**Background**

Small print shops fix transfers and sublimation prints on garments one at a time. They need a hand-operated swing heat press for the bench: a hot platen on a head that swings aside, over a padded lower platen. We expect to sell 400 a year.

**Goals**

- Working face 400 x 500 mm, the size of the trade's transfers and pads.
- Any set temperature up to 200 °C; from cold to 180 °C within 15 minutes.
- Usual work needs 15 to 25 kPa over the whole face, heavy transfers 50 kPa (10 kN).
- No more than 300 N at the hands. The press stays shut unheld while the time runs, and signals when it is over.
- Pressure set without tools, for work from a thin shirt to 10 mm thick.
- Open, at least 20 mm clear above the pad at every setting. With the head aside, at least the front 400 mm of the lower platen is uncovered.
- At least 50 mm free under the front half of the lower platen, for the garment's back.
- The lower platen changes with one key.

**Constraints**

- 200 pressings a day, 250 days a year, for 10 years; one in ten at 50 kPa.
- Stands free on a bench for usual work; it may be screwed down for heavy work.
- At most 50 kg, for two people to lift.
- Shelves hang 1.1 m above the bench; nothing may touch them in use.
- 230 V earthed socket (CEE 7) on a 16 A circuit shared with 1 kW of other equipment. A failed controller must not leave the heat on.
- Works cost at most 650 euros.

We are a small machine builder with machining, sheet-metal work, welding, coating and assembly. Nearby suppliers offer sand, die and investment casting, forging, extrusion, plastics moulding, heat treatment, plating, rubber and textile cutting, electronics assembly and catalogue parts.

---

## What 10 kN does to an open frame

The heavy transfer sets the structure: 50 kPa on 0.2 m² is 10 kN. The pressure is set by hand, so I size the loop for 11.8 kN. The post must stand behind a 500 mm platen, and I put the ram 365 mm in front of it. The frame then sees up to 11.8 kN × 365 mm = 4.3 kNm at each heavy pressing. The duty is 500,000 pressings, 50,000 of them heavy, so fatigue matters more than yield.

## Choices weighed

| Question | Taken | Alternative, and why it loses |
|---|---|---|
| Closing | Hand toggle | A rack and pinion on a 449 mm lever may have a pitch radius of 300 × 449 / 10,000 = 13.5 mm. A turn of 124° gives 29 mm, nearly all used by the opening and the frame's give, and nothing locks it. An air cylinder at 6 bar needs a 146 mm bore, plus valves and a compressor: too dear. |
| Pressure setting | Lever pivot in a rocking carrier | A threaded ram puts the adjustment beside the hot head and needs its own lock. |
| Arm | Aluminium casting | In a welded steel arm a hub of the same size weighs 7.7 kg, against 2.6 kg, and the mass limit is tight. |
| Heating | Element cast into the platen | Milled grooves mean over 3 m of milling per press, and air gaps round the sheath. |

## A toggle that locks and can be set

The crank is 22 mm and the links 56 mm. The lever turns 124° and moves the ram 36 mm. It stops 3.7° past the line, where the pad's reaction holds it shut.

The frame should give about 6.6 mm at 11.8 kN, an estimate to be measured. The effort then peaks at two thirds of the load, where the ram moves 11.6 mm per radian: 7.9 kN × 11.6 / 449 = 204 N. With friction I expect about 235 N. A longer lever would ease this but reach nearer the shelves.

The links are bowed by 10 mm. A straight link 25 mm wide would strike the 16 mm pivot pin with the lever up.

The carrier rocks on a pin 140 mm behind the lever's pivot. An M16 screw 80 mm further back bears on a hardened button in the arm. Its 13 mm of travel shifts the ram by about 22.6 mm, and its knob is on top, away from the heat. The price is leverage: the screw carries 11.8 × 140 / 80 = 20.7 kN and the rocker pin 32.5 kN, or 81 MPa in double shear.

A return spring beside the ram lifts the head when the lever is up.

## Post, spine and hub

The post is 88.9 x 12.5 tube, turned to a 79.9 mm journal. That is its weakest section: 4.31 kNm / 29,600 mm³ = 146 MPa in bending, plus 7 MPa of tension. An 8 mm wall would give 280 MPa, too much for this duty.

The spine is 120 x 40 x 6 tube. Alone it would have 185 MPa beside the post's weld. Two 6 mm gussets carry the moment forward, which leaves 11.8 kN × 135 mm / 20,500 mm³ = 78 MPa at their toes.

The hub turns on two lined bushes, 81 mm between centres. Each carries 53 kN, or 17 MPa. The load also lifts the hub, so the cap and its M12 screw are in the load path: 11.8 kN / 84 mm² = 140 MPa. Pins in the hub meet rubber buffers at both ends of a 120° swing.

The hub's wall is 23.5 mm thick round the bushes. At 17.5 mm it would see an estimated 144 MPa at 11.8 kN, against a yield of 165 MPa, and last only about 100,000 such pressings. Even if the stress falls only in step with the wall, it is 144 × 17.5 / 23.5 = 107 MPa, only 3% under the usual 165 / 1.5 = 110 MPa. That is too close for an estimate: the stress has to be worked out on the hub as drawn, with its pin holes and press fits, and the wall made thicker if it exceeds 110 MPa.

## Hot head, soft table

The bridge between ram and platen rocks 2.5° each way on a cross pin, so the platen can settle on seams, from front to rear. A disc spring keeps it as it has settled.

The heater is 2.2 kW, within the 2.7 kW that the shared circuit leaves. Even a 10 kg platen needs only 10 × 900 × 160 / 2200 = 655 s to reach 180 °C, before losses. The controller stops at 220 °C. A separate 250 °C cut-out in series with the element needs a reset by hand. A magnet on the lever and a reed switch start the timer. A buzzer on the control board sounds when the time is over, through a hole in the panel.

The lower platen is ribbed underneath and carries 8 mm of silicone sponge under aramid cloth. Its 32 mm spigot sits in a socket with one M10 clamp screw.

Under the platen's middle, socket and screw would reach 44 mm into the front half, where the garment's back hangs. So the socket stands 28 mm further back, with its screw on the right. This puts up to 11.8 kN × 28 mm = 330 Nm on the spigot: 330 Nm / 3,220 mm³ = 103 MPa, against a yield of about 300 MPa. Its 38 mm seat in the platen's boss sees 6 × 330 Nm / (32 × 38² mm³) = 43 MPa at the ends. The spigot's 0.2 mm of play lets the loaded platen tip by about 0.2°, which the hot platen has to follow.

## Making 400 a year

At this volume the cost aim favours sand castings, laser-cut plate and catalogue bushes over dedicated press tools.

| Pieces | Material | Process and what it asks |
|---|---|---|
| Spine, bar, legs, post, gussets, socket | S355 and S235 steel | Saw, turn, laser cut, MIG weld, powder coat; legs coped to the spine, socket finished after welding |
| Arm, lever | A356-T6 | Sand cast, bored; parting on the middle plane, 1.5° draft |
| Lower platen | A356 | Sand cast, face milled; ribs on one side |
| Heated platen | A356, PTFE face | Gravity die cast round the element, which hangs on pins |
| Carrier plates, links | S355 | Laser cut, pivot holes reamed |
| Ram | C45, hard chrome | Turned, milled flats |
| Pivot pins, cross pin, pressure screw | 42CrMo4, blackened | Turned; grooves and reliefs |
| Platen bracket, magnet bracket | S235, zinc | Laser cut, folded |
| Hot cover | DC01, powder coated | Laser cut, folded; open mitres |
| Cheeks, control box, its bracket | 5052 aluminium | Laser cut, folded; holes clear of bends |
| Cap, cross block, magnet pin | 6061-T6 | Turned or milled from stock |
| Control front | ABS V0 | Moulded, 1° draft |
| Pad, insulation | Silicone sponge, glass-fibre mat | Die cut |

Bought: bushes, buffers, knobs, grips, feet, element, sensor, cut-out, solid-state relay, 5 V supply, display, buzzer, switch, glands and fasteners.

## Order of assembly

1. Weld, finish and coat the frame; fit feet, buffers and the padded lower platen.
2. Press bushes and stop pins into the arm. Lower it over the post between thrust washers, and fit the cap.
3. Fit spring, carrier and screw. Lower in lever, links and ram as one unit, with a 6 mm rod through the carrier holding the spring down. Fit the cheeks.
4. Build up the hot head and hang it on the cross pin.
5. Mount, wire and close the control box; test earth and insulation; set the buffers.

## Check against the brief

| Target | Verdict |
|---|---|
| Face 400 x 500 mm | Met: both platens have this size |
| 200 °C; 180 °C in 15 min | Controller goes to 220 °C; heating time to be tested |
| 10 kN, 300 N at the hands | About 235 N expected at 11.8 kN; to be tested. How evenly it spreads over the face must be worked out from the platens' bending, and measured |
| Stays shut, signals | Met: lock past centre, and a buzzer at the end of the time |
| Work up to 10 mm thick | Met: 22.6 mm of setting, by a knob without tools |
| 20 mm opening | Met with the platen level: 27 mm with the screw fully in. **Missed** if it is left tilted to its stop: 16 mm at one end. The stop must come at 1.5°: 27 − 250 × sin 1.5° = 20.5 mm, which the tolerance of the stop's slot can use up. Dowel and slot have to be worked out for this, with their tolerances; opening and settling at full load to be tested |
| Front 400 mm uncovered | Met: about 480 mm; the cover overhangs one rear corner |
| 50 mm under the platen | Met: 59 mm over the spine; the socket and its clamp screw stand behind the front half |
| One key | Met: one M10 screw, 8 mm hexagon key |
| 500,000 pressings | To be tested; the arm is the limit |
| Free-standing in usual work | To be tested; estimated good to 7 kN |
| 50 kg | **Missed**: about 54.3 kg |
| 1.1 m headroom | Met: the grips pass at about 945 mm |
| Shared 16 A circuit | Met: 9.6 A + 4.3 A for the other 1 kW = 13.9 A |
| Heat off after a fault | Met by the cut-out, which opens at 250 °C |
| 650 euros | Not costed; the hand toggle, sand castings and catalogue parts serve it. Parts and shop hours have to be priced before release |

The weak spots are my own trade-offs:

- The thick post, the gussets and the thick hub cost the mass target. I keep them for fatigue life. May the lower platen, about 6 kg, come off for lifting? That leaves 54.3 − 6 = 48.3 kg, to be weighed again with the damper and the overload device.
- The arm's hub still limits the life. Its 107 MPa at 11.8 kN is about what a 17.5 mm wall would see at 9 kN, where I expect a million pressings. This has to be tested.
- Above about 7 kN the pull on the lever lifts the rear feet. Two M10 threads under the spine's tail take bench screws.
- The sprung frame returns up to ½ × 11.8 kN × 6.6 mm = 39 J, so the grips must be held until the lever is up. A damper must slow the lever's opening; its size has to be tested.
- Nothing limits the load if thick work is put in with the screw fully in. The operator must back it out first. The press needs an overload device that gives way just above 11.8 kN; its travel has to be worked out, and the damper must also take what it springs back: up to 11.8 kN × 10 mm = 118 J with work 10 mm thick.
- The ram's spigot has only about 6 mm of metal below the cross pin's hole. That is enough, because the shoulder presses and the hole carries only the head's weight: even 20 kg gives 200 N / (2 × 6 × 21 mm²) = 0.8 MPa.

To the buyer: the model that follows has neither the overload device nor the damper yet. The press must not be released without them. Nor does it have the tilt stop at 1.5°, which is needed to meet your brief.

design.py (build123d, millimetres) builds the pieces and their assembly, and ends with product, the parts list, where each made piece names the folder of its shop programs. Its other words: bodies: what moves as one, the first standing still; joins: how the copies of a body hold; joints: a tree, each at 0 in the pose drawn; after: joints that move first; holds_by: the pair that keeps a setting, or hand, or load; flexible: thin and springy; stops: copies that meet at the end of a range; loops: pins that close a linkage; couples: gears, screws, belts and cables; springs: their two ends; cables: drawn only; order: each copy with the way it comes from, and how far; show: about six seconds of the product at work; yearly: how many are made in a year; spec: the ratings, loads, sizes and flows of such a product; turn: leaves its place by turning. Part 1 of 3:

FILE: design.py
from math import atan2, cos, degrees, dist, radians, sin, sqrt, tan

from build123d import *


# Frame; the post stands on the origin
REACH = 365  # post to ram, and to the middle of the lower platen
FRAME_Z, TUBE_H, TUBE_W, TUBE_WALL = 16, 40, 20, 2
SPINE_W, SPINE_WALL, SPINE_TAIL = 120, 6, 80
ANCHORS = [(55, -36), (55, 36)]  # two M10 under the spine's tail, for screws through the bench when it presses with over 7 kN
BAR_L, BAR_Y = 440, -418
LEG_L, LEG_Y, LEG_SWEEP, LEG_COPE = 217, 64, 20, 6
GUSSET_T, GUSSET_H, GUSSET_TOE, GUSSET_HEEL = 6, 90, 230, 55
FOOT_INSET, RIVET_NUT_D = 17, 11
FRAME_TOP = FRAME_Z + TUBE_H
POST_D, POST_WALL, POST_SEAT, JOURNAL_D, JOURNAL_PLAY, JOURNAL_FILLET = 88.9, 12.5, 87, 80, 0.1, 3
POST_PLUG_D, POST_PLUG_H, POST_PLUG_SINK = 68, 15, 5
SOCKET_D, SOCKET_H, CLAMP_Z = 55, 59, 16
SOCKET_BACK = 28  # behind the lower platen's middle, so that the front half is free underneath
SOCKET_FOOT, SOCKET_CORE, SOCKET_FLOOR = 44, 25, 2  # its foot goes through the spine
SPIGOT_D, SPIGOT_SEAT, SPIGOT_FLAT, SPIGOT_PLAY = 32, 40, 14, 0.2  # its seat is knurled
PLAY, PRESS, SLIP = 0.05, 0.04, 0.4  # off a shaft that runs, on one that is pressed in, on a hole that slips over
DRAFT, THREAD_DEPTH = 1.5, 16
PITCH = {3: 0.5, 4: 0.7, 5: 0.8, 6: 1, 8: 1.25, 10: 1.5, 12: 1.75, 16: 2}  # metric coarse threads

# Lower platen
PLATEN_W, PLATEN_L, PLATEN_R = 400, 500, 8
TABLE_H, TABLE_RIM, TABLE_T, TABLE_RIB, TABLE_BOSS = 62, 32, 5, 5, 56  # underside
PAD_T, CLOTH_T, SQUEEZE = 8, 1, 0.4
TABLE_Z = FRAME_TOP + SOCKET_H + TABLE_H
WORK_Z = TABLE_Z + PAD_T + CLOTH_T

# Swing; heights on the head count from the hub's underside
SWUNG, SWING = 50, 120
HUB_Z, HUB_D, HUB_H, HUB_BORE, HUB_BUSH = 281, 132, 122, 85, 40
WASHER_D, WASHER_T = 100, 2
CAP_D, CAP_H, CAP_RECESS, CAP_HOLE, CAP_BORE, CAP_SINK, END_PLAY = 118, 45, 21, 13.5, 20, 9, 0.8
HANDLE_T, HANDLE_R, HANDLE_ANGLE, HANDLE_ROOT = 4, 170, 209, 84
HANDLE_SCREWS = [(50.5 * cos(radians(a)), 50.5 * sin(radians(a))) for a in (230, 270, 310)]  # behind the brace, where the hub's ring carries least
STOP_T, LUG_R, LUG_W, LUG_T, LUG_H = 6, 95, 20, 10, 28
STOP_PIN_Z, STOP_PIN_D, STOP_PIN_L, STOP_PIN_SEAT, STOP_PIN_HOLE = 13, 10, 60, 13, 9.98
STOP_ANGLES = (191, 140)  # where the pins meet their buffers, at home and swung out
BUFFER_H, BUFFER_STUD, BUFFER_SET = 15, 13, 4  # it stands out of its lug on a lock nut, and is set so that the platens are in line
CLIP_ANGLE, HUB_CLIP_Z, POST_CLIP_Z, CLIP_DEPTH = -15, 75, 90, 8  # two clips lead the cord down by the post
STOP_Z = HUB_Z - HANDLE_T - WASHER_T - STOP_T
CAP_Z = HUB_Z + HUB_H + WASHER_T + END_PLAY
STOP_PIN_ANGLES = (STOP_ANGLES[0], STOP_ANGLES[1] - SWING)
LUG_HOLE = HUB_Z + STOP_PIN_Z - STOP_Z - STOP_T

# Arm
BEAM_W, BEAM_LOW, BEAM_TOP, BEAM_FLANGE, BEAM_WEB = 56, 39, 111, 11, 10
RIB_PITCH, RIB_FIRST, RIB_T, RIB_COUNT = 46, -100, 7, 6
BOSS_D, BOSS_LOW, SLOT_W, SLOT_Z, SLOT_BACK, SLOT_R, GUIDE_BORE, GUIDE_L = 64, 39, 40, 85, 32, 10.5, 34, 40
FIN_W, FIN_R, SEAT_Z, BRACE_T = 39, 23, 113, 20  # the welded carrier rocks on the fin with 1 of end play
BRACE_ROOT, BRACE_RUN, BRACE_R = (57, -31), 120, 60  # the brace widens into the hub's sides
WELL_D, WELL_Z, SPRING_U = 35, 45, 43
MOUNT_X, MOUNTS = 48, [(-215, 84), (-261, 84)]  # bosses for the control box

# Toggle, in side view about the lever's pivot: u to the rear, v up; the cheeks cover it
PIVOT_Z, CRANK, LINK, OPEN, PAST_CENTRE = 187, 22, 56, 120, 3.7
PIVOT_D, PIVOT_BUSH, LINK_PIN_D, LINK_BUSH, LINK_PIN_L = 16, 18, 12, 14, 37
STUD_D, STUD_END, STUD_REACH, OPEN_STOP_W, OPEN_STOP_H = 14, 12, 8.5, 20, 12
LINK_T, LINK_W, LINK_BOW, LINK_EYE, HEAD_W = 6, 25, 10, 10, 20
LINK_X = HEAD_W / 2 + 0.2  # the links are pressed on against the pins' shoulders, and the pins turn in bushes
LINK_GROOVE, LINK_CLIP_X = 9.6, LINK_X + LINK_T + 0.1  # DIN 471 for 10
CRANK_PIN = (-CRANK * sin(radians(OPEN)), -CRANK * cos(radians(OPEN)))
RAM_PIN = (0, CRANK_PIN[1] - sqrt(LINK**2 - CRANK_PIN[0] ** 2))
STROKE = CRANK + LINK + RAM_PIN[1]
SHUT_STOP = (Rot(0, 0, PAST_CENTRE) * Pos((LINK_W + STUD_D) / 2, -CRANK)).position
CARRIER_T, CARRIER_GAP, ROCKER = 8, 40, (140, -54)
CAGE, CAGE_D = (48, -20), 6.5  # a 6 mm rod through here holds the spring finger down while the lever's pin is out
CARRIER = [(-20, 20), (244, 20), (244, -54), (155, -72), (120, -72), (-20, -36)]
NUT, NUT_L, NUT_H = (220, -30), 32, 25
SPAN, REBATE, WINDOW_PLAY = 64, 3, 0.6  # the shoulders of nut block and open stop space the plates
SCREW_D, SCREW_IN, SCREW_OUT, SCREW_COLLAR, SCREW_CROWN = 16, 5, 8, 20, 60  # in for the rated load, out until work 15 thick is pressed lightly
ANVIL_D, ANVIL_H, ANVIL_STEM, ANVIL_SEAT = 25, 8, 12, 14
KNOB_V, KNOB_BORE, KNOB_SEAT = 16, 12, 24
SCREW_TIP = SEAT_Z + ANVIL_H - PIVOT_Z
SCREW_THREAD = NUT[1] + NUT_H / 2 + SCREW_IN - SCREW_TIP
SCREW_NOSE, SPRING_PIN_D, SPRING_PIN_L = 13, 3, 28
SCREW_PINS = (KNOB_V + KNOB_SEAT / 2 - SCREW_TIP, NUT[1] - NUT_H / 2 - SCREW_OUT - SPRING_PIN_D / 2 - SCREW_TIP)  # through the knob, and a keeper under the nut
THREAD_START = SCREW_PINS[1] + 5
CLIP_GROOVE, CLIP_SLOT, PIVOT_L = 15.2, 1.1, 63  # DIN 471 for 16
CLIP_X = CARRIER_GAP / 2 + CARRIER_T + 0.5

# Lever
GRIP, GRIP_L, GRIP_D, CROSS_BAR_D, CROSS_BAR_L, BAR_PIN_D = (383, 234), 95, 25, 16, 196, 4
LEVER_W, LEVER_TIP_W, LEVER_HUB, LEVER_EYE, LEVER_ROOT, LEVER_FACED = 27, 15, 17, 13, 87, 40
LEVER_EDGE = [(0, LEVER_HUB, 0), (LEVER_ROOT, 20, 10), (LEVER_ROOT, 99, 62), (GRIP[0] - 4, GRIP[1] + 8, 0),
              (GRIP[0] + 4, GRIP[1] - 8, 0), (129, 87, 45), (129, 5, 35), (0, -LEVER_HUB, 0)]  # u, v, corner radius
OPEN_STOP = Pos(0, -LEVER_HUB) * Rot(0, 0, degrees(atan2(LEVER_EDGE[6][1] + LEVER_HUB, LEVER_EDGE[6][0]))) * Pos(84, -BUFFER_H - OPEN_STOP_H / 2)
STRIKER_T, STRIKER_W, STRIKER_LOW, STRIKER_TOP, STRIKER_FRONT, STRIKER_LIP = 3, 32, 31, 66, 25, 18
STRIKER_SCREWS = (38, 50)
WAND_D, WAND_L, WAND_U, WAND_X, WAND_TOP, WAND_KNOB = 14, 46, 38, -54, 59, 7
MAGNET_D, MAGNET_H = 10, 10  # the timer's magnet

# Cheeks
CHEEK = [(-16, 38), (247, 38), (247, -70), (-61, -70), (-61, -34)]
CHEEK_T, CHEEK_FLANGES, CHEEK_SPACER = 2, (16, 12, 11, 16, 16), 15
CHEEK_SCREWS = [(70, 4), (213, 4)]
CHEEK_X = CARRIER_GAP / 2 + CARRIER_T + CHEEK_SPACER + CHEEK_T

# Heated head; heights count from the hot face
FACE_Z = WORK_Z - SQUEEZE + STROKE - HUB_Z
HOT_T, HOT_RIB, HOT_RIB_H, HOT_RIBS_X, HOT_RIBS_Y = 9, 7, 28, (-144, -48, 0, 48, 144), (-180, -105, -30, 30, 105, 180)
ELEMENT_D, ELEMENT_Z, ELEMENT_PITCH, ELEMENT_TURN, ELEMENT_END = 8, 8.5, 48, 226, 165
CRANKED, COLD_Z, COLD_END, TAB_L = 30, 20.5, 18, 14  # the cold ends rise and leave the casting level, in a cored pocket
POCKET_W, POCKET_L = 86, 50
HANGER_D, HANGER_TOP, HANGER_ROWS = 3, 24, (-145, 68)  # pins on the sheath, by which the die holds the element
BACKBONE_L, BACKBONE_W, BACKBONE_X = 250, 26, HOT_RIBS_X[3]  # the two ribs under the yoke
LANE_X, SENSOR_Y, CUTOUT_Y, EARTH_Y, LANE_Z = 96, 0, 68, 150, 18  # pads for the electrics
COVER_W, COVER_L, COVER_T, COVER_Z, COVER_LOW, BEVEL_H, BEVEL = 420, 530, 0.8, 38, 3, 21, 55
COVER_STUDS, YOKE_BOLTS, GLAND_AT, GLAND_HOLE = (376, 424), (86, 60), (100, 122), 20.3
COVER_SLOT = (7, 4.5)  # under the dome nuts, which are only snug: the studs slide outward as the platen heats
FELT_T = COVER_Z - HOT_RIB_H
YOKE_T, YOKE_L, BLOCK_W, BLOCK_L, BLOCK_H, BLOCK_TOP = 5, 90, 112, 60, 25, 83
YOKE_Z, CROSS_PIN_Z = COVER_Z - YOKE_T, BLOCK_TOP - BLOCK_H / 2
YOKE_PLAY, DISC_GAP = 1, 1.2  # the play is all on the left: a disc spring, 1.6 free, under the release knob presses the right wall on the block
LIMIT_D, LIMIT_L, LIMIT_Y, LIMIT_SEAT, LIMIT_PLAY = 6, 16, 23, 11, 1  # a dowel in a slot of the right wall limits the platen's tilt
YOKE_W = BLOCK_W + YOKE_PLAY + 2 * YOKE_T
CROSS_PIN_D, CROSS_PIN_HEAD, CROSS_PIN_L, CROSS_PIN_END, RAM_HOLE = 12, 14, YOKE_W + 2 * DISC_GAP, 10, 12.5  # both knobs seat on its shoulders, clear of the yoke
RAM_D, RAM_SPIGOT, RAM_SPIGOT_FLAT, RAM_FLATS, RAM_CROWN, CHROME = 30, 25, 12, 14, 13, 0.015
SET_SCREW_L = 16  # its tip bears on a shallow flat of the ram's spigot
RAM_PIN_Z = PIVOT_Z + RAM_PIN[1] - FACE_Z - BLOCK_TOP  # above the ram's shoulder
FINGER_T, FINGER_SLOT, FINGER_FOOT, FINGER_SEAT = 6, 6.5, 13, 17
FINGER_FLOOR = FINGER_FOOT + 0.2
SPRING_D, SPRING_WIRE, SPRING_COILS, SPRING_FREE = 32, 3.5, 15, 168
SPRING_L = PIVOT_Z + RAM_PIN[1] + FINGER_SEAT - WELL_Z

# Control box
SHELL_W, SHELL_H, SHELL_D, SHELL_R, SHELL_WALL, SHELL_FRONT, SHELL_TILT = 158, 94, 30, 8, 2.5, 3.2, 30
SHELL_AT, SHELL_SCREWS, SHELL_SCREW_DEPTH = (134, -325, 166), (-25, 25), 24
PANEL_W, PANEL_H, PANEL_T, LCD_V, KEY_V, KEY_PITCH, KEY_D = 147, 83, 1, 19, -13, 18, 12
WINDOW_W, WINDOW_H, WINDOW_T, WINDOW_V = 118, 60, 0.5, 7.5
LCD_HOLES, LCD_VIEW, LCD_FRONT = (115, 37), (99, 24), 7.6  # large 16 x 2 module
BOARD_W, BOARD_H, BOARD_T, BOARD_V, BOARD_HOLES = 130, 38, 1.6, -23.5, (66, 28)
PLUGS, RIBBON_AT = (114, 16), (0, -14)  # the board's connectors
BUZZER_AT, BUZZER_D, BUZZER_H, BUZZER_HOLE = (48, -27), 12.2, 6.5, 3  # it sounds through a hole in shell and panel
POST_DEPTH = SHELL_FRONT + 0.3 + LCD_FRONT
CASE_W, CASE_L, CASE_H, CASE_T, CASE_TONGUE = SHELL_W - 6, 125, 77, 2, 12  # its origin lies under the middle of its rear wall
CASE_AT = (SHELL_AT[0], -195, 111)
LID_L, LID_FLANGE, LID_PLAY, LID_SCREWS, LID_SCREW_Z, CLINCH_HOLE = 80, 16, 0.25, (-18, -64), 66, 4.2
PEG_D, PEG_L, LID_SLIDE = 3, 5, 8  # next to the cheek, lid and shell hook on pegs; their screws are on the right
RELAY_AT, RELAY_PITCH, SUPPLY_AT, SUPPLY_PITCH = (-34, -48), 47.6, (17, -44), 39  # screws may enter the supply by 2 only
CASE_SCREWS, CONDUIT_AT = [(-62, -22), (-62, -74)], (55, -96)
CASE_EARTH, LID_EARTH, COVER_EARTH = (58, -66), (30, -62), (72, 157)
CORD_AT, FUSE_AT, LEAD_AT, SWITCH_AT = (54, 28), (20, 56), (-58, 56), (-42, 42)
FUSE_FLAT = 5.5  # keeps the holder from turning
RELAY_SCREWS = [(RELAY_AT[0], RELAY_AT[1] + s * RELAY_PITCH / 2) for s in (-1, 1)]
SUPPLY_SCREWS = [(SUPPLY_AT[0], SUPPLY_AT[1] + s * SUPPLY_PITCH / 2) for s in (-1, 1)]
BRACKET_T, BRACKET_R, BRACKET_L, BRACKET_END, BRACKET_DROP = 4, 5, 86, -18, 41

ON = (Align.CENTER, Align.CENTER, Align.MIN)
UNDER = (Align.CENTER, Align.CENTER, Align.MAX)
CUT = Mode.SUBTRACT


def grid(size):
    return [(i * size[0] / 2, j * size[1] / 2) for i in (-1, 1) for j in (-1, 1)]


ELEMENT_ENDS = [(s * ELEMENT_PITCH / 2, ELEMENT_END) for s in (-1, 1)]
ELEMENT_RUNS = [(k + 0.5) * ELEMENT_PITCH for k in range(4)]
HOT_THREADS = [(grid(YOKE_BOLTS), 6, HOT_RIB_H, 18), (grid(COVER_STUDS), 4, HOT_RIB_H, 14), ([(LANE_X, SENSOR_Y)], 6, LANE_Z, 11),
               ([(LANE_X, EARTH_Y)], 4, LANE_Z, 10), ([(LANE_X, CUTOUT_Y + s * 12) for s in (-1, 1)], 3, LANE_Z, 8)]  # places, M, top, depth
KEYS = [(k * KEY_PITCH, KEY_V) for k in (-1, 0, 1)]
SHELL_POSTS = [(x, y + LCD_V) for x, y in grid(LCD_HOLES)] + [(x, y + BOARD_V) for x, y in grid(BOARD_HOLES)]
SHELL = Pos(SHELL_AT) * Rot(90 - SHELL_TILT, 0, 0)


def turned(*profile):
    """A solid of revolution about z through (diameter, z) corners."""
    with BuildPart() as piece:
        with BuildSketch(Plane.XZ):
            Polygon(*[(d / 2, z) for d, z in profile], align=None)
        revolve()
    return piece.part


def rod(d, length, bore=0):
    return turned((bore, 0), (d, 0), (d, length), (bore, length))


def rounded(corners):
    """An outline through (x, y, radius) corners."""
    with BuildSketch() as outline:
        Polygon(*[c[:2] for c in corners], align=None)
        for x, y, radius in corners:
            if radius:
                fillet(outline.vertices().sort_by_distance((x, y, 0))[0], radius)
    return outline.sketch


def drafted(outline, half, plane=Plane.XY):
    """An outline drawn out to both sides of the parting plane, with draft."""
    with BuildPart() as half_piece:
        with BuildSketch(plane):
            add(outline)
        extrude(amount=half, dir=plane.z_dir, taper=DRAFT)
        mirror(about=plane)
    return half_piece.part


def flange(a, b, t, length, angle=90, radius=None, flare=0, outline=None, panel=Location()):
    """Folds a flange up on the left of a panel's edge a-b, and returns the flange's own plane."""
    width, lift = dist(a, b), t + (radius or t)
    edge = panel * Pos(*a) * Rot(0, 0, degrees(atan2(b[1] - a[1], b[0] - a[0])))
    flat = edge * Pos(0, 0, lift) * Rot(angle, 0, 0) * Pos(0, 0, -lift)
    with BuildPart() as fold:
        with BuildSketch(Plane(edge * Rot(90, 0, 0))):
            Rectangle(width, t, align=Align.MIN)
        revolve(axis=Axis.X.located(edge * Pos(0, 0, lift)), revolution_arc=angle)
        with BuildSketch(Plane(flat)):
            Polygon(*(outline or [(0, 0), (width, 0), (width + flare, length), (-flare, length)]), align=None)
        extrude(amount=t, dir=Plane(flat).z_dir)
    add(fold.part)
    return flat


def drill(plane, places, d, depth):
    """Holes into the piece from a plane, against its normal."""
    with BuildPart() as holes:
        with Locations(plane), Locations(*places):
            Cylinder(d / 2, depth, align=UNDER)
    add(holes.part, mode=CUT)


def tube(width, wall, start, end):
    """Rectangular tube of the frame's height along x, on z = 0."""
    with BuildPart() as piece:
        with BuildSketch(Plane.YZ.offset(start)), Locations((0, TUBE_H / 2)):
            RectangleRounded(width, TUBE_H, 2 * wall)
            RectangleRounded(width - 2 * wall, TUBE_H - 2 * wall, wall, mode=CUT)
        extrude(amount=end - start)
    return piece.part


def make_spine():
    with BuildPart() as spine:
        add(tube(SPINE_W, SPINE_WALL, BAR_Y + TUBE_W / 2, SPINE_TAIL))
        for place, d in [((0, 0), POST_SEAT), ((SOCKET_BACK - REACH, 0), SOCKET_FOOT)]:
            drill(Plane.XY.offset(TUBE_H), [place], d + SLIP, TUBE_H)
        drill(Plane.XY.offset(SPINE_WALL), ANCHORS, 10, SPINE_WALL)
    return spine.part


def make_front_bar():
    with BuildPart() as bar:
        add(tube(TUBE_W, TUBE_WALL, -BAR_L / 2, BAR_L / 2))
        drill(Plane.XY.offset(TUBE_H / 2), [(s * (BAR_L / 2 - FOOT_INSET), 0) for s in (-1, 1)], RIVET_NUT_D, TUBE_H)
    return bar.part


def make_leg(hand=1):
    with BuildPart() as leg:
        add(tube(TUBE_W, TUBE_WALL, -TUBE_W, LEG_L))
        split(bisect_by=Plane.YZ.rotated((0, 0, -hand * LEG_SWEEP)).offset(-LEG_COPE))
        with BuildSketch(Plane.XZ.rotated((0, 0, -hand * LEG_SWEEP))), Locations((-SPINE_W / 2, TUBE_H / 2)):  # coped to the spine's corners
            RectangleRounded(SPINE_W, TUBE_H, 2 * SPINE_WALL)
        extrude(amount=TUBE_H, both=True, mode=CUT)
        drill(Plane.XY.offset(TUBE_H / 2), [(LEG_L - FOOT_INSET, 0)], RIVET_NUT_D, TUBE_H)
    return leg.part


def make_gusset():
    with BuildPart() as gusset:
        with BuildSketch():
            add(rounded([(-GUSSET_TOE, 0, 0), (GUSSET_HEEL, 0, 0), (GUSSET_HEEL, 4, 0), (28, GUSSET_H, 8), (-28, GUSSET_H, 30), (-GUSSET_TOE, 4, 0)]))
            SlotOverall(56, 16, mode=CUT)  # clears the post's seam
        extrude(amount=GUSSET_T)
    return gusset.part


def post_profile():
    bore, top, shoulder = POST_D - 2 * POST_WALL, CAP_Z + CAP_RECESS - FRAME_Z, STOP_Z - FRAME_Z
    seat, journal, root = top - POST_PLUG_SINK - POST_PLUG_H, JOURNAL_D - JOURNAL_PLAY, shoulder + STOP_T - JOURNAL_FILLET
    return [(bore, 0), (POST_SEAT, 0), (POST_SEAT, TUBE_H), (POST_D, TUBE_H), (POST_D, shoulder), (POST_SEAT, shoulder), (POST_SEAT, root), (journal, root),
            (journal, top - 1), (journal - 2, top), (POST_PLUG_D, top), (POST_PLUG_D, seat), (bore, seat)]

def make_post():
    profile = post_profile()
    with BuildPart() as post:
        add(turned(*profile))
        fillet(post.edges().filter_by(GeomType.CIRCLE).sort_by_distance((profile[7][0] / 2, 0, profile[7][1]))[0], JOURNAL_FILLET)
        drill(Plane.ZX.offset(POST_D / 2), [(POST_CLIP_Z, 0)], 4, CLIP_DEPTH)
    return post.part


def make_post_plug():
    with BuildPart() as plug:
        Cylinder(POST_PLUG_D / 2 - 0.1, POST_PLUG_H, align=ON)
        Hole(12 / 2)
    return plug.part


def make_stop_plate():
    with BuildPart() as plate:
        with BuildSketch():
            add(rounded([(0, -HUB_D / 2, 0), (LUG_R + 22, -34, 12), (LUG_R + 22, 34, 12), (0, HUB_D / 2, 0)]), rotation=sum(STOP_ANGLES) / 2)
            Circle(HUB_D / 2)
            Circle((POST_SEAT + SLIP) / 2, mode=CUT)
        extrude(amount=STOP_T)
    return plate.part


def make_stop_lug():
    with BuildPart() as lug:
        Box(LUG_W, LUG_T, LUG_H, align=ON)
        drill(Plane.XZ.offset(LUG_T / 2), [(0, LUG_HOLE)], 4, LUG_T)
    return lug.part


def make_socket():
    with BuildPart() as socket:
        add(turned((SOCKET_CORE, -TUBE_H), (SOCKET_FOOT, -TUBE_H), (SOCKET_FOOT, 0), (SOCKET_D, 0), (SOCKET_D, SOCKET_H - 1), (SOCKET_D - 2, SOCKET_H),
                   (SPIGOT_D, SOCKET_H), (SPIGOT_D, SOCKET_FLOOR), (SOCKET_CORE, SOCKET_FLOOR)))
        drill(Plane.XZ.offset(SOCKET_D / 2), [(0, CLAMP_Z)], 10, SOCKET_D / 2)
    return socket.part

def spigot_profile():
    low, seat, guide = 4 - SOCKET_H, SPIGOT_D + 2 * PRESS, SPIGOT_D - SPIGOT_PLAY
    return [(guide - 2, low), (guide, low + 1), (guide, -1), (seat, 0), (seat, SPIGOT_SEAT - 2), (seat - 2, SPIGOT_SEAT - 1)]


def make_spigot():
    profile = spigot_profile()
    with BuildPart() as spigot:
        add(turned((0, profile[0][1]), *profile, (0, profile[-1][1])))
        with Locations((0, -SPIGOT_FLAT, CLAMP_Z - SOCKET_H)):  # the clamp screw squares the platen on this flat
            Box(SPIGOT_D, SPIGOT_D, 16, align=(Align.CENTER, Align.MAX, Align.CENTER), mode=CUT)
    return spigot.part


def pockets(outlines, plane, depth, taper, radius):
    """Drafted pockets with rounded floors, sunk from a plane against its normal."""
    with BuildPart() as hollows:
        with BuildSketch(plane):
            add(outlines)
        extrude(amount=depth, dir=-plane.z_dir, taper=taper)
        fillet(hollows.edges().group_by(Axis(plane.origin, plane.z_dir))[0], radius)
    add(hollows.part, mode=CUT)


def lower_platen_casting():
    with BuildSketch() as bays:  # between eight ribs
        Rectangle(PLATEN_W - 2 * TABLE_RIB - 2, PLATEN_L - 2 * TABLE_RIB - 2)
        with Locations((0, -SOCKET_BACK)):  # seen from below
            for x, y in [(1, 0), (0, 1), (1, 1), (1, -1)]:
                Rectangle(2 * PLATEN_L, TABLE_RIB, rotation=degrees(atan2(y * PLATEN_L, x * PLATEN_W)), mode=CUT)
            Circle(TABLE_BOSS / 2, mode=CUT)
        fillet(bays.vertices(), 5)
    with BuildPart() as platen:
        with BuildSketch():
            RectangleRounded(PLATEN_W, PLATEN_L, PLATEN_R)
        extrude(amount=-TABLE_RIM, taper=DRAFT)
        for z, y, size in [(-TABLE_RIM, 0, (PLATEN_W - 60, PLATEN_L - 75)), (-TABLE_H, SOCKET_BACK, (TABLE_BOSS + 4, TABLE_BOSS + 20))]:
            with BuildSketch(Plane.XY.offset(z)), Locations((0, y)):
                Rectangle(*size)
        loft(ruled=True)
        pockets(bays.sketch, Plane((0, 0, -TABLE_H), (1, 0, 0), (0, 0, -1)), TABLE_H - TABLE_T, DRAFT, 3)
    return platen.part


def make_lower_platen():
    with BuildPart() as platen:
        add(lower_platen_casting())
        drill(Plane.XY.offset(SPIGOT_SEAT + 2 - TABLE_H), [(0, SOCKET_BACK)], SPIGOT_D, TABLE_H)
    return platen.part


def make_pad():
    with BuildPart() as pad:
        with BuildSketch():
            RectangleRounded(PLATEN_W, PLATEN_L, PLATEN_R)
        extrude(amount=PAD_T)
    return pad.part


def make_cloth():
    with BuildPart() as cloth:
        with BuildSketch(Plane.XY.offset(-TABLE_RIM)):
            RectangleRounded(PLATEN_W + 2 * CLOTH_T, PLATEN_L + 2 * CLOTH_T, PLATEN_R + CLOTH_T)
        extrude(amount=TABLE_RIM + PAD_T + CLOTH_T)
        fillet(cloth.edges().group_by(Axis.Z)[-1], CLOTH_T)
        with BuildSketch(Plane.XY.offset(PAD_T)):
            RectangleRounded(PLATEN_W, PLATEN_L, PLATEN_R)
        extrude(amount=-TABLE_H, mode=CUT)
    return cloth.part


def rib_triangles():
    """The triangles between the zigzag ribs."""
    low, high = BEAM_LOW + BEAM_FLANGE, BEAM_TOP - BEAM_FLANGE
    half = RIB_PITCH / 2 - RIB_T / 2
    with BuildSketch() as triangles:
        for k in range(2 * RIB_COUNT):
            y, (base, tip) = RIB_FIRST - (k - 1) * RIB_PITCH / 2, (low, high) if k % 2 else (high, low)
            add(rounded([(y - half, base, 3), (y + half, base, 3), (y, tip + (base - tip) * RIB_T / RIB_PITCH, 3)][:: 1 if k % 2 else -1]))
    return triangles.sketch


def slab(front, rear, low, high, half):
    """A drafted block of the arm; its middle plane is the parting."""
    return drafted(rounded([(front, low, 0), (rear, low, 0), (rear, high, 0), (front, high, 0)]), half, Plane.YZ)


def arm_casting(stock=0):
    """The arm before it is bored; stock lies on the hub's ends and on the anvil's seat."""
    rocker, anvil_y = (ROCKER[0] - REACH, ROCKER[1] + PIVOT_Z), NUT[0] - REACH
    with BuildPart() as arm:
        add(slab(-REACH, 0, BEAM_LOW, BEAM_TOP, BEAM_W / 2))
        for side in (1, -1):
            face = Plane((side * BEAM_W / 2, 0, 0), (0, side, 0), (side, 0, 0))
            pockets(rib_triangles() if side > 0 else rib_triangles().mirror(Plane.YZ), face, (BEAM_W - BEAM_WEB) / 2, DRAFT, 2)
        with Locations((0, SPRING_U - REACH, BEAM_LOW + 2)):
            Cylinder(WELL_D / 2 + 4, BEAM_TOP - BEAM_LOW - 4, align=ON)
        for y, d, low, high in [(0, HUB_D, -stock, HUB_H + stock), (-REACH, BOSS_D, BOSS_LOW, BEAM_TOP), (anvil_y, ANVIL_D + 3, BEAM_LOW + 2, SEAT_Z + stock)]:
            with BuildPart(mode=Mode.PRIVATE) as barrel:
                with Locations((0, y, low)):
                    Cylinder(d / 2, high - low, align=ON)
                if stock or y == -REACH:
                    add(slab(y - d, y + d, low, high, d), mode=Mode.INTERSECT)
            add(barrel.part)
        with BuildPart(mode=Mode.PRIVATE) as flare:  # the lower flange runs out round the hub
            with BuildSketch():
                Polygon((HUB_D / 2 - 2, -12), (2 - HUB_D / 2, -12), (2 - BEAM_W / 2, -130), (BEAM_W / 2 - 2, -130), align=None)
                Circle(HUB_D / 2 + 1.5)
            extrude(amount=HUB_H)
            add(slab(-REACH, 0, BEAM_LOW, BEAM_LOW + BEAM_FLANGE - 1, HUB_D / 2 + 2), mode=Mode.INTERSECT)
        add(flare.part)
        with BuildPart(mode=Mode.PRIVATE) as brace:
            half = [(*BRACE_ROOT, 0), (BRACE_T / 2, -BRACE_RUN, BRACE_R), (BRACE_T / 2, -REACH, 0)]
            with BuildSketch():
                add(rounded([(-x, y, r) for x, y, r in half] + half[::-1]))
            extrude(amount=HUB_H)
            side = [(0, BEAM_LOW + 5, 0), (30 - REACH, BEAM_LOW + 5, 0), (30 - REACH, BEAM_LOW + 1, 0), (-90, 3, 0), (0, 3, 0)]
            add(drafted(rounded(side), HUB_D / 2, Plane.YZ), mode=Mode.INTERSECT)
        add(brace.part)
        fin = [(rocker[0] + 56, BEAM_TOP - 4, 0), (rocker[0], rocker[1] + FIN_R * sqrt(2), FIN_R), (rocker[0] - 56, BEAM_TOP - 4, 0)]
        add(drafted(rounded(fin), FIN_W / 2 + 2, Plane.YZ))
        for places, start, end in [(MOUNTS, 0, MOUNT_X), (MOUNTS[:1], 0, 1 - BEAM_W / 2)]:
            with BuildSketch(Plane.YZ), Locations(*places):
                Circle(9)
            extrude(amount=end - start, taper=DRAFT)
    return arm.part


def make_arm():
    rocker = (ROCKER[0] - REACH, ROCKER[1] + PIVOT_Z)
    top = Plane.XY.offset(HUB_H)
    with BuildPart() as arm:
        add(arm_casting())
        drill(top, [(0, 0)], HUB_BORE, HUB_H)
        drill(top.offset(-HUB_BUSH - 1), [(0, 0)], HUB_BORE + 4, HUB_H - 2 * HUB_BUSH - 2)  # cored relief
        drill(top, [(0, -REACH)], GUIDE_BORE, HUB_H)
        drill(top, [(0, SPRING_U - REACH)], WELL_D, HUB_H - WELL_Z)
        drill(top, [(0, NUT[0] - REACH)], ANVIL_STEM, HUB_H - SEAT_Z + ANVIL_SEAT + 2)
        with BuildSketch(Plane.XY.offset(SLOT_Z)), Locations((0, SLOT_BACK - REACH)):  # room for the links
            RectangleRounded(SLOT_W, 2 * BOSS_D, SLOT_R, align=(Align.CENTER, Align.MAX))
        extrude(amount=HUB_H, mode=CUT)
        with Locations(*[(s * (FIN_W / 2 + 8), rocker[0], SEAT_Z) for s in (-1, 1)]):
            Box(16, 120, HUB_H, align=ON, mode=CUT)
        drill(Plane.YZ.offset(BEAM_W / 2), [rocker], PIVOT_D, BEAM_W)
        drill(Plane.YZ.offset(MOUNT_X), MOUNTS, 6, THREAD_DEPTH)
        drill(Plane.XY.offset(THREAD_DEPTH), HANDLE_SCREWS, 5, THREAD_DEPTH)
        for angle, z, d, depth in [(a, STOP_PIN_Z, STOP_PIN_HOLE, STOP_PIN_SEAT) for a in STOP_PIN_ANGLES] + [(CLIP_ANGLE, HUB_CLIP_Z, 4, CLIP_DEPTH)]:
            drill(Plane.YZ.rotated((0, 0, angle)).offset(HUB_D / 2), [(0, z)], d, depth)
    return arm.part


def make_thrust_washer():
    return rod(WASHER_D, WASHER_T, JOURNAL_D + SLIP)


def make_cap():
    with BuildPart() as cap:
        Cylinder(CAP_D / 2, CAP_H, align=ON)
        chamfer(cap.edges().filter_by(GeomType.CIRCLE), 1.5)
        drill(Plane.XY.offset(CAP_RECESS), [(0, 0)], JOURNAL_D + SLIP, CAP_RECESS)
        with Locations((0, 0, CAP_H)):
            CounterBoreHole(CAP_HOLE / 2, CAP_BORE / 2, CAP_SINK)
    return cap.part


def make_handle_plate():
    with BuildPart() as plate:
        with BuildSketch():
            add(rounded([(0, -HANDLE_ROOT / 2, 0), (HANDLE_R + 14, -14, 12), (HANDLE_R + 14, 14, 12), (0, HANDLE_ROOT / 2, 0)]), rotation=HANDLE_ANGLE)
            Circle(HUB_D / 2)
            Circle(JOURNAL_D / 2 + 1, mode=CUT)
            with PolarLocations(HANDLE_R, 1, HANDLE_ANGLE):
                Circle(9 / 2, mode=CUT)
        extrude(amount=HANDLE_T)
        with Locations(*[Location(p, (180, 0, 0)) for p in HANDLE_SCREWS]):
            CounterSinkHole(5.5 / 2, 11.2 / 2, counter_sink_angle=90)
    return plate.part


def make_carrier_plate():
    with BuildPart() as plate:
        with BuildSketch():
            add(rounded([(u, v, 18 if u < NUT[0] else 6) for u, v in CARRIER[::-1]]))
            for place, width, height in [(Pos(NUT), NUT_L, NUT_H), (OPEN_STOP, OPEN_STOP_W, OPEN_STOP_H)]:  # the bars bear on the windows' tops
                with Locations(place * Pos(0, height / 2)):
                    Rectangle(width + WINDOW_PLAY, height - REBATE + WINDOW_PLAY, align=(Align.CENTER, Align.MAX), mode=CUT)
        extrude(amount=CARRIER_T)
        for places, d in [([(0, 0), ROCKER], PIVOT_D), ([SHUT_STOP], STUD_END), ([CAGE], CAGE_D), (CHEEK_SCREWS, 5)]:
            drill(Plane.XY.offset(CARRIER_T), places, d, CARRIER_T)
    return plate.part


def shut_stop_profile():
    end = (SPAN - CARRIER_GAP) / 2
    return [(STUD_END - PLAY, end), (STUD_END - PLAY, 0), (STUD_D, 0), (STUD_D, -STUD_REACH)]


def make_shut_stop():
    profile = shut_stop_profile()
    return turned((0, profile[0][1]), *profile, (0, profile[-1][1]))


def rebated_bar(width, height, thread):
    """A bar across the carrier, tapped in the middle."""
    with BuildPart() as bar:
        Box(SPAN, width, height)
        with Locations(*[(s * SPAN / 2, 0, -height / 2) for s in (-1, 1)]):
            Box(SPAN - CARRIER_GAP, width, REBATE, align=ON, mode=CUT)
        Hole(thread / 2)
    return bar.part


def make_open_stop():
    return rebated_bar(OPEN_STOP_W, OPEN_STOP_H, 4)


def make_nut_block():
    return rebated_bar(NUT_L, NUT_H, SCREW_D)


def screw_profile():
    """From the rim of the crowned tip to the knob's end."""
    crown, shoulder = SCREW_CROWN - sqrt(SCREW_CROWN**2 - SCREW_NOSE**2 / 4), KNOB_V - SCREW_TIP
    return [(SCREW_NOSE, crown), (SCREW_NOSE, THREAD_START - 2), (SCREW_D, THREAD_START), (SCREW_D, SCREW_THREAD - 5), (13, SCREW_THREAD - 5), (13, SCREW_THREAD),
            (SCREW_COLLAR, SCREW_THREAD), (SCREW_COLLAR, shoulder), (KNOB_BORE - PLAY, shoulder), (KNOB_BORE - PLAY, shoulder + KNOB_SEAT - 1)]


def make_pressure_screw():
    profile = [(d / 2, z) for d, z in screw_profile()]
    with BuildPart() as screw:
        with BuildSketch(Plane.XZ):
            with BuildLine():
                RadiusArc((0, 0), profile[0], -SCREW_CROWN)
                Polyline(*profile, (0, profile[-1][1]), (0, 0))
            make_face()
        revolve()
        drill(Plane.XZ.offset(SCREW_D), [(0, z) for z in SCREW_PINS], SPRING_PIN_D, 2 * SCREW_D)
    return screw.part


def make_pivot_pin():
    with BuildPart() as pin:
        Cylinder((PIVOT_D - PLAY) / 2, PIVOT_L)
        chamfer(pin.edges().filter_by(GeomType.CIRCLE), 0.5)
        with Locations(*[(0, 0, s * (CLIP_X + CLIP_SLOT / 2)) for s in (-1, 1)]):
            Cylinder(PIVOT_D, CLIP_SLOT, mode=CUT)
            Cylinder(CLIP_GROOVE / 2, CLIP_SLOT)
    return pin.part


def lever_taper(inset):
    """The lever seen from above: it narrows from its root to the grips."""
    root, tip, start = LEVER_W / 2 - inset, LEVER_TIP_W / 2 - inset, LEVER_EDGE[5][0]
    half = [(-50, root), (start, root), (GRIP[0] - LEVER_EYE, tip), (GRIP[0] + 30, tip)]
    with BuildPart() as wedge:
        with BuildSketch(Plane.XZ):
            Polygon(*[(u, -w) for u, w in half], *half[::-1], align=None)
        extrude(amount=2 * GRIP[1], both=True)
    return wedge.part


def lever_casting():
    with BuildSketch() as side:
        add(rounded(LEVER_EDGE[::-1]))
        Circle(LEVER_HUB + 0.5)
        with Locations(CRANK_PIN, GRIP):
            Circle(LEVER_EYE)
    with BuildPart() as flutes:
        flute = rounded([(LEVER_ROOT + 9, 66, 4), (LEVER_EDGE[5][0] - 7, 66, 4), (LEVER_EDGE[5][0] - 7, 91, 25), (350, 213, 2), (347, 220, 2), (LEVER_ROOT + 9, 96, 30)])
        with BuildSketch(Plane.XY.offset(LEVER_W / 2)):
            add(flute)
        extrude(amount=-LEVER_W / 2 + 1, taper=DRAFT)
        mirror(about=Plane.XY)
        add(lever_taper(2.5), mode=CUT)
    with BuildPart() as lever:
        add(drafted(side.sketch, LEVER_W / 2 + 1))
        add(lever_taper(0), mode=Mode.INTERSECT)
        add(flutes.part, mode=CUT)
    return lever.part


def make_lever():
    with BuildPart() as lever:
        add(lever_casting())
        with Locations(*[(LEVER_FACED, 0, s * (HEAD_W / 2 + 5)) for s in (-1, 1)]):
            Box(100, 100, 10, align=(Align.MAX, Align.CENTER, Align.CENTER), mode=CUT)
        for place, d in [((0, 0), PIVOT_BUSH), (CRANK_PIN, LINK_BUSH), (GRIP, CROSS_BAR_D)]:
            drill(Plane.XY.offset(LEVER_W), [place], d, 2 * LEVER_W)
        drill(Plane.YZ.offset(LEVER_ROOT + THREAD_DEPTH), [(v, 0) for v in STRIKER_SCREWS], 5, THREAD_DEPTH + 1)
        drill(Plane.XZ.offset(LEVER_EYE + 2 - GRIP[1]), [(GRIP[0], 0)], BAR_PIN_D, 2 * LEVER_EYE + 4)
    return lever.part


def make_cross_bar():
    with BuildPart() as bar:
        Cylinder(CROSS_BAR_D / 2, CROSS_BAR_L)
        drill(Plane.XZ.offset(CROSS_BAR_D), [(0, 0)], BAR_PIN_D, 2 * CROSS_BAR_D)
    return bar.part


def link_pin_profile():
    """One half, from the middle out: journal and press seat."""
    journal, seat, end = LINK_PIN_D - PLAY, LINK_EYE + PRESS, LINK_PIN_L / 2
    return [(journal, 0), (journal, LINK_X), (seat, LINK_X), (seat, end - 0.3), (seat - 0.6, end)]


def make_link_pin():
    with BuildPart() as pin:
        add(turned((0, 0), *link_pin_profile(), (0, LINK_PIN_L / 2)))
        add(Pos(0, 0, LINK_CLIP_X) * rod(LINK_PIN_D, CLIP_SLOT, LINK_GROOVE), mode=CUT)
        mirror(about=Plane.XY)
    return pin.part


def make_link():
    with BuildPart() as link:
        with BuildSketch():
            with BuildLine(mode=Mode.PRIVATE) as bow:  # bowed to clear the pivot pin
                ThreePointArc((0, 0), (-LINK_BOW, LINK / 2), (0, LINK))
            SlotArc(bow.line.edge(), LINK_W)
        extrude(amount=LINK_T, dir=(0, 0, 1))
        drill(Plane.XY.offset(LINK_T), [(0, 0), (0, LINK)], LINK_EYE, LINK_T)
    return link.part


def ram_profile():
    spigot, d, top = RAM_SPIGOT - PLAY, RAM_D - PLAY - 2 * CHROME, RAM_PIN_Z + RAM_CROWN
    return [(spigot - 2, -BLOCK_H), (spigot, 1 - BLOCK_H), (spigot, 0), (d - 1, 0), (d, 0.5), (d, top - 1), (d - 2, top)]


def make_ram():
    profile = ram_profile()
    with BuildPart() as ram:
        add(turned((0, profile[0][1]), *profile, (0, profile[-1][1])))
        with Locations(*[(s * (HEAD_W / 2 + 5), 0, RAM_PIN_Z - RAM_FLATS) for s in (-1, 1)]):
            Box(10, RAM_D, RAM_D, align=ON, mode=CUT)
        with Locations((0, 0, RAM_PIN_Z - FINGER_FLOOR)):
            Box(FINGER_SLOT, RAM_D, RAM_D, align=ON, mode=CUT)
        with Locations((0, RAM_SPIGOT_FLAT, -BLOCK_H / 2)):  # the set screw squares the platen on this flat
            Box(RAM_D, RAM_D, 10, align=(Align.CENTER, Align.MIN, Align.CENTER), mode=CUT)
        drill(Plane.YZ.offset(RAM_D), [(0, RAM_PIN_Z)], LINK_BUSH, 2 * RAM_D)
        drill(Plane.YZ.offset(RAM_D), [(0, -BLOCK_H / 2)], RAM_HOLE, 2 * RAM_D)
    return ram.part


def make_spring_finger():
    near, far, tooth, top = SPRING_U - SPRING_D / 2 - 1, SPRING_U + SPRING_D / 2, SPRING_D / 2 - SPRING_WIRE - 1, FINGER_SEAT + 8
    with BuildPart() as finger:
        with BuildSketch():
            add(rounded([(-14, -FINGER_FOOT, 1), (15, -FINGER_FOOT, 3), (near - 1, FINGER_SEAT, 0), (SPRING_U - tooth, FINGER_SEAT, 0), (SPRING_U - tooth, -33, 8),
                         (SPRING_U + tooth, -33, 8), (SPRING_U + tooth, FINGER_SEAT, 0), (far, FINGER_SEAT, 1), (far, top, 3), (near - 2, top, 8), (2, 13, 8), (-14, 13, 8)]))
        extrude(amount=FINGER_T)
        Hole(LINK_BUSH / 2)
    return finger.part

def make_return_spring():
    return rod(SPRING_D, SPRING_L, SPRING_D - 2 * SPRING_WIRE)


def make_striker():
    """Its shelf lies on z = 0, upside down; x runs to the left, y to the rear of the pivot."""
    t, rear, front, half = STRIKER_T, LEVER_ROOT - 2 * STRIKER_T, STRIKER_FRONT + 2 * STRIKER_T, STRIKER_W / 2
    inner, outer = -WAND_X - 26, -WAND_X + WAND_D / 2 - t
    with BuildPart() as striker:
        with BuildSketch():
            add(rounded([(inner, front, 0), (outer, front, 0), (outer, front + 15, 0), (half, rear - 10, 3), (half, rear, 0), (-half, rear, 0),
                         (-half, rear - 16, 4), (inner, front + 10, 3)]))
        extrude(amount=t)
        flange((-half, rear), (half, rear), t, STRIKER_TOP - STRIKER_LOW - 2 * t)
        flange((outer - 0.5, front), (inner, front), t, STRIKER_LIP - 2 * t)
        flange((outer, front + 15), (outer, front + 0.5), t, STRIKER_LIP - t)
        drill(Plane.YZ.offset(outer + 2 * t), [(WAND_U, STRIKER_TOP - WAND_TOP + WAND_KNOB)], 5.5, t)
        drill(Plane.XZ.offset(t - LEVER_ROOT), [(0, STRIKER_TOP - v) for v in STRIKER_SCREWS], 5.5, t)
    return striker.part


def make_magnet_pin():
    with BuildPart() as pin:
        Cylinder(WAND_D / 2, WAND_L, align=UNDER)
        chamfer(pin.edges().filter_by(GeomType.CIRCLE), 0.5)
        drill(Plane.YZ.offset(WAND_D / 2), [(0, -WAND_KNOB)], 5, WAND_D)
        drill(Plane.XY.offset(MAGNET_H - WAND_L), [(0, 0)], MAGNET_D + 0.2, MAGNET_H)
    return pin.part

def make_cheek(hand=1):
    with BuildPart() as cheek:
        with BuildSketch() as web:
            Polygon(*CHEEK[::-1], align=None)
            offset(amount=-2 * CHEEK_T, kind=Kind.INTERSECTION)
        extrude(amount=CHEEK_T)
        corners = [web.vertices().sort_by_distance((u, v, 0))[0].center() for u, v in CHEEK]
        for a, b, width in zip(corners, corners[1:] + corners[:1], CHEEK_FLANGES):
            gap = (b - a).normalized() * 0.5
            flange(tuple(a + gap)[:2], tuple(b - gap)[:2], CHEEK_T, width - 2 * CHEEK_T)
        drill(Plane.XY.offset(CHEEK_T), CHEEK_SCREWS, 5.5, CHEEK_T)
    return cheek.part if hand > 0 else cheek.part.mirror(Plane.YZ)


def make_cross_block():
    with BuildPart() as block:
        with Locations((YOKE_PLAY / 2, 0)):
            Box(BLOCK_W, BLOCK_L, BLOCK_H)
        Hole(RAM_SPIGOT / 2)
        drill(Plane.YZ.offset(YOKE_W / 2), [(0, 0)], CROSS_PIN_D, YOKE_W)
        drill(Plane.XZ, [(0, 0)], 6, BLOCK_L / 2)  # set screw from the rear
        drill(Plane.YZ.offset((BLOCK_W + YOKE_PLAY) / 2), [(LIMIT_Y, 0)], LIMIT_D - 0.02, LIMIT_SEAT)
    return block.part


def cross_pin_profile():
    """From left to right: M8 end, relief, head, shank, relief, M8 end."""
    d, head, half, shoulder = CROSS_PIN_D - PLAY, CROSS_PIN_HEAD - PLAY, CROSS_PIN_L / 2, (YOKE_PLAY - BLOCK_W) / 2
    end = [(6.4, half), (6.4, half + 2.5), (8, half + 2.5), (8, half + CROSS_PIN_END - 1), (6, half + CROSS_PIN_END)]
    return [(size, -z) for size, z in end[::-1]] + [(head, -half), (head, shoulder), (d, shoulder), (d, half)] + end


def make_cross_pin():
    profile = cross_pin_profile()
    return turned((0, profile[0][1]), *profile, (0, profile[-1][1]))


def make_platen_yoke():
    half, end = YOKE_W / 2 - 2 * YOKE_T, YOKE_L / 2
    with BuildPart() as yoke:
        Box(2 * half, YOKE_L, YOKE_T, align=ON)
        for s in (-1, 1):
            flange((s * half, s * end), (s * half, -s * end), YOKE_T, BLOCK_TOP - YOKE_Z - 2 * YOKE_T)
        drill(Plane.XY.offset(YOKE_T), grid(YOKE_BOLTS), 6.6, YOKE_T)
        for start, d in [(YOKE_W / 2, CROSS_PIN_D), (0, CROSS_PIN_HEAD)]:
            drill(Plane.YZ.offset(start), [(0, CROSS_PIN_Z - YOKE_Z)], d, YOKE_W / 2)
        with BuildSketch(Plane.YZ), Locations((end, CROSS_PIN_Z - YOKE_Z)):
            SlotCenterToCenter(2 * (end - LIMIT_Y + 1), LIMIT_D + 2 * LIMIT_PLAY)
        extrude(amount=YOKE_W, mode=CUT)
    return yoke.part


def element_path():
    """Eight runs; both ends lie side by side at the rear."""
    runs, back = ELEMENT_RUNS, ELEMENT_TURN - ELEMENT_PITCH / 2 - 4
    half = [(runs[0], ELEMENT_END - CRANKED - 2), (runs[0], -ELEMENT_TURN), (runs[1], -ELEMENT_TURN), (runs[1], back), (runs[2], back),
            (runs[2], -ELEMENT_TURN), (runs[3], -ELEMENT_TURN), (runs[3], ELEMENT_TURN)]
    with BuildLine(Plane.XY.offset(ELEMENT_Z)) as path:
        FilletPolyline(*half, *[(-x, y) for x, y in half[::-1]], radius=ELEMENT_PITCH / 2 - 2)
    return path.wire()


def swept(path, d):
    with BuildPart() as rod:
        with BuildSketch(Plane(path @ 0, z_dir=path % 0)):
            Circle(d / 2)
        sweep(path=path)
    return rod.part


def make_element():
    with BuildPart() as element:
        with BuildLine(mode=Mode.PRIVATE) as path:
            add(element_path())
            for x, y in ELEMENT_ENDS:
                rise = TangentArc((x, y - 2 - CRANKED, ELEMENT_Z), (x, y - 2 - CRANKED / 2, (ELEMENT_Z + COLD_Z) / 2), tangent=(0, 1, 0))
                TangentArc(rise @ 1, (x, y - 2, COLD_Z), tangent=rise % 1)
                Line((x, y - 2, COLD_Z), (x, y + COLD_END, COLD_Z))
        add(swept(path.wire(), ELEMENT_D))
        with Locations(*[Location((x, y + COLD_END, COLD_Z), (-90, 0, 0)) for x, y in ELEMENT_ENDS]):  # ceramic beads and 6.3 tabs
            Cylinder(3.5, 4, align=ON)
            Box(6.3, 0.8, TAB_L, align=ON)
        with Locations(*[(s * x, y, ELEMENT_Z) for s in (-1, 1) for x in ELEMENT_RUNS for y in HANGER_ROWS]):
            Cylinder(HANGER_D / 2, HANGER_TOP - ELEMENT_Z, align=ON)
    return element.part


def terminal_pocket():
    with BuildSketch() as pocket, Locations((0, ELEMENT_END + POCKET_L / 2 - 1)):
        RectangleRounded(POCKET_W, POCKET_L, 5)
    return pocket.sketch


def heated_platen_casting(stock=0):
    """With the element's room still filled; stock lies on the pads that are faced."""
    with BuildPart() as platen:
        with BuildSketch():
            RectangleRounded(PLATEN_W, PLATEN_L, PLATEN_R)
        extrude(amount=HOT_RIB_H, taper=2)
        xs, ys = (-PLATEN_W / 2 + 2.5, *HOT_RIBS_X, PLATEN_W / 2 - 2.5), (-PLATEN_L / 2 + 2.5, *HOT_RIBS_Y, PLATEN_L / 2 - 2.5)
        with BuildSketch(mode=Mode.PRIVATE) as bays:
            for x0, x1 in zip(xs, xs[1:]):
                for y0, y1 in zip(ys, ys[1:]):
                    with Locations(((x0 + x1) / 2, (y0 + y1) / 2)):
                        RectangleRounded(x1 - x0 - HOT_RIB + 1, y1 - y0 - HOT_RIB + 1, 5)
        pockets(bays.sketch, Plane.XY.offset(HOT_RIB_H), HOT_RIB_H - HOT_T, 3, 2)
        add(swept(element_path(), ELEMENT_D + 7))
        for places, length, width, top in [(grid(YOKE_BOLTS), 25, 25, HOT_RIB_H + stock), (grid(COVER_STUDS), 17, 17, HOT_RIB_H),
                                           ([(s * BACKBONE_X, 0) for s in (-1, 1)], BACKBONE_L, BACKBONE_W, HOT_RIB_H),
                                           ([(x, y - 14) for x, y in ELEMENT_ENDS], 52, 18, HOT_RIB_H),
                                           ([(LANE_X, SENSOR_Y), (LANE_X, EARTH_Y)], 16, 16, LANE_Z + stock), ([(LANE_X, CUTOUT_Y)], 40, 21, LANE_Z + stock)]:
            with BuildSketch(Plane.XY.offset(HOT_T - 1)), Locations(*places):
                SlotOverall(length, width, rotation=90) if length > width else Circle(width / 2)
            extrude(amount=top - HOT_T + 1, taper=3)
        pockets(terminal_pocket(), Plane.XY.offset(HOT_RIB_H), HOT_RIB_H - HOT_T, 3, 2)
    return platen.part


def make_heated_platen():
    with BuildPart() as platen:
        add(heated_platen_casting())
        add(make_element(), mode=CUT)
        for places, m, top, depth in HOT_THREADS:
            drill(Plane.XY.offset(top), places, m, depth)
    return platen.part


def make_insulation():
    with BuildPart() as mat:
        with BuildSketch() as flat:
            Rectangle(PLATEN_W - 14, PLATEN_L - 14)
            Rectangle(YOKE_W + 4, YOKE_L + 4, mode=CUT)
            with Locations(*grid((PLATEN_W, PLATEN_L))):
                Rectangle(PLATEN_W - COVER_STUDS[0] + 22, PLATEN_L - COVER_STUDS[1] + 22, mode=CUT)
            Polygon((LANE_X - 20, -16), (LANE_X + 24, -16), (LANE_X + 24, 165), (50, 165), (50, 220), (-42, 220), (-42, 155), (LANE_X - 20, 120), align=None, mode=CUT)
            fillet(flat.vertices(), 3)
        extrude(amount=FELT_T)
    return mat.part


def make_cover():
    """Upside down: its top lies on z = 0."""
    t, run, slope = COVER_T, BEVEL_H / tan(radians(BEVEL)), BEVEL_H / sin(radians(BEVEL))
    upper, lower = 2 * t * tan(radians(BEVEL / 2)), 2 * t * tan(radians(45 - BEVEL / 2))
    x, y, bevel = COVER_W / 2 - run - upper, COVER_L / 2 - run - upper, slope - upper - lower
    corners, flare = [(-x, y), (x, y), (x, -y), (-x, -y)], run - 0.3  # the mitres stay open by a hair and are not welded
    with BuildPart() as cover:
        Box(2 * x, 2 * y, t, align=ON)
        for a, b in zip(corners, corners[1:] + corners[:1]):
            face = flange(a, b, t, bevel, BEVEL, flare=flare)
            flange((-flare, bevel), (dist(a, b) + flare, bevel), t, COVER_Z + t - COVER_LOW - BEVEL_H - lower, 90 - BEVEL, panel=face)
        with GridLocations(YOKE_W - 2 * YOKE_T, 0, 2, 1):
            Box(2 * YOKE_T + 1, YOKE_L + 1, 2 * t, mode=CUT)
        for places, d in [(grid(YOKE_BOLTS), 6.6), ([(-GLAND_AT[0], GLAND_AT[1])], GLAND_HOLE)]:
            drill(Plane.XY.offset(t), places, d, t)
        with BuildSketch(), Locations(*[Location(p, degrees(atan2(p[1], p[0]))) for p in grid(COVER_STUDS)]):
            SlotOverall(*COVER_SLOT)
        extrude(amount=t, mode=CUT)
    return cover.part


def on_case(v, depth):
    """Where a point of the front shell lies on the case's side wall."""
    point = (SHELL * Pos(0, v, -depth)).position - Vector(CASE_AT)
    return point.Y, point.Z


def shell_block(inset, front):
    with BuildPart() as block:
        with BuildSketch(Plane.XY.offset(-SHELL_D)):
            RectangleRounded(SHELL_W - 2 * inset, SHELL_H - 2 * inset, SHELL_R - inset)
        extrude(amount=SHELL_D - front, taper=1)
        fillet(block.edges().group_by(Axis.Z)[-1], 3.5 - inset)
    return block.part
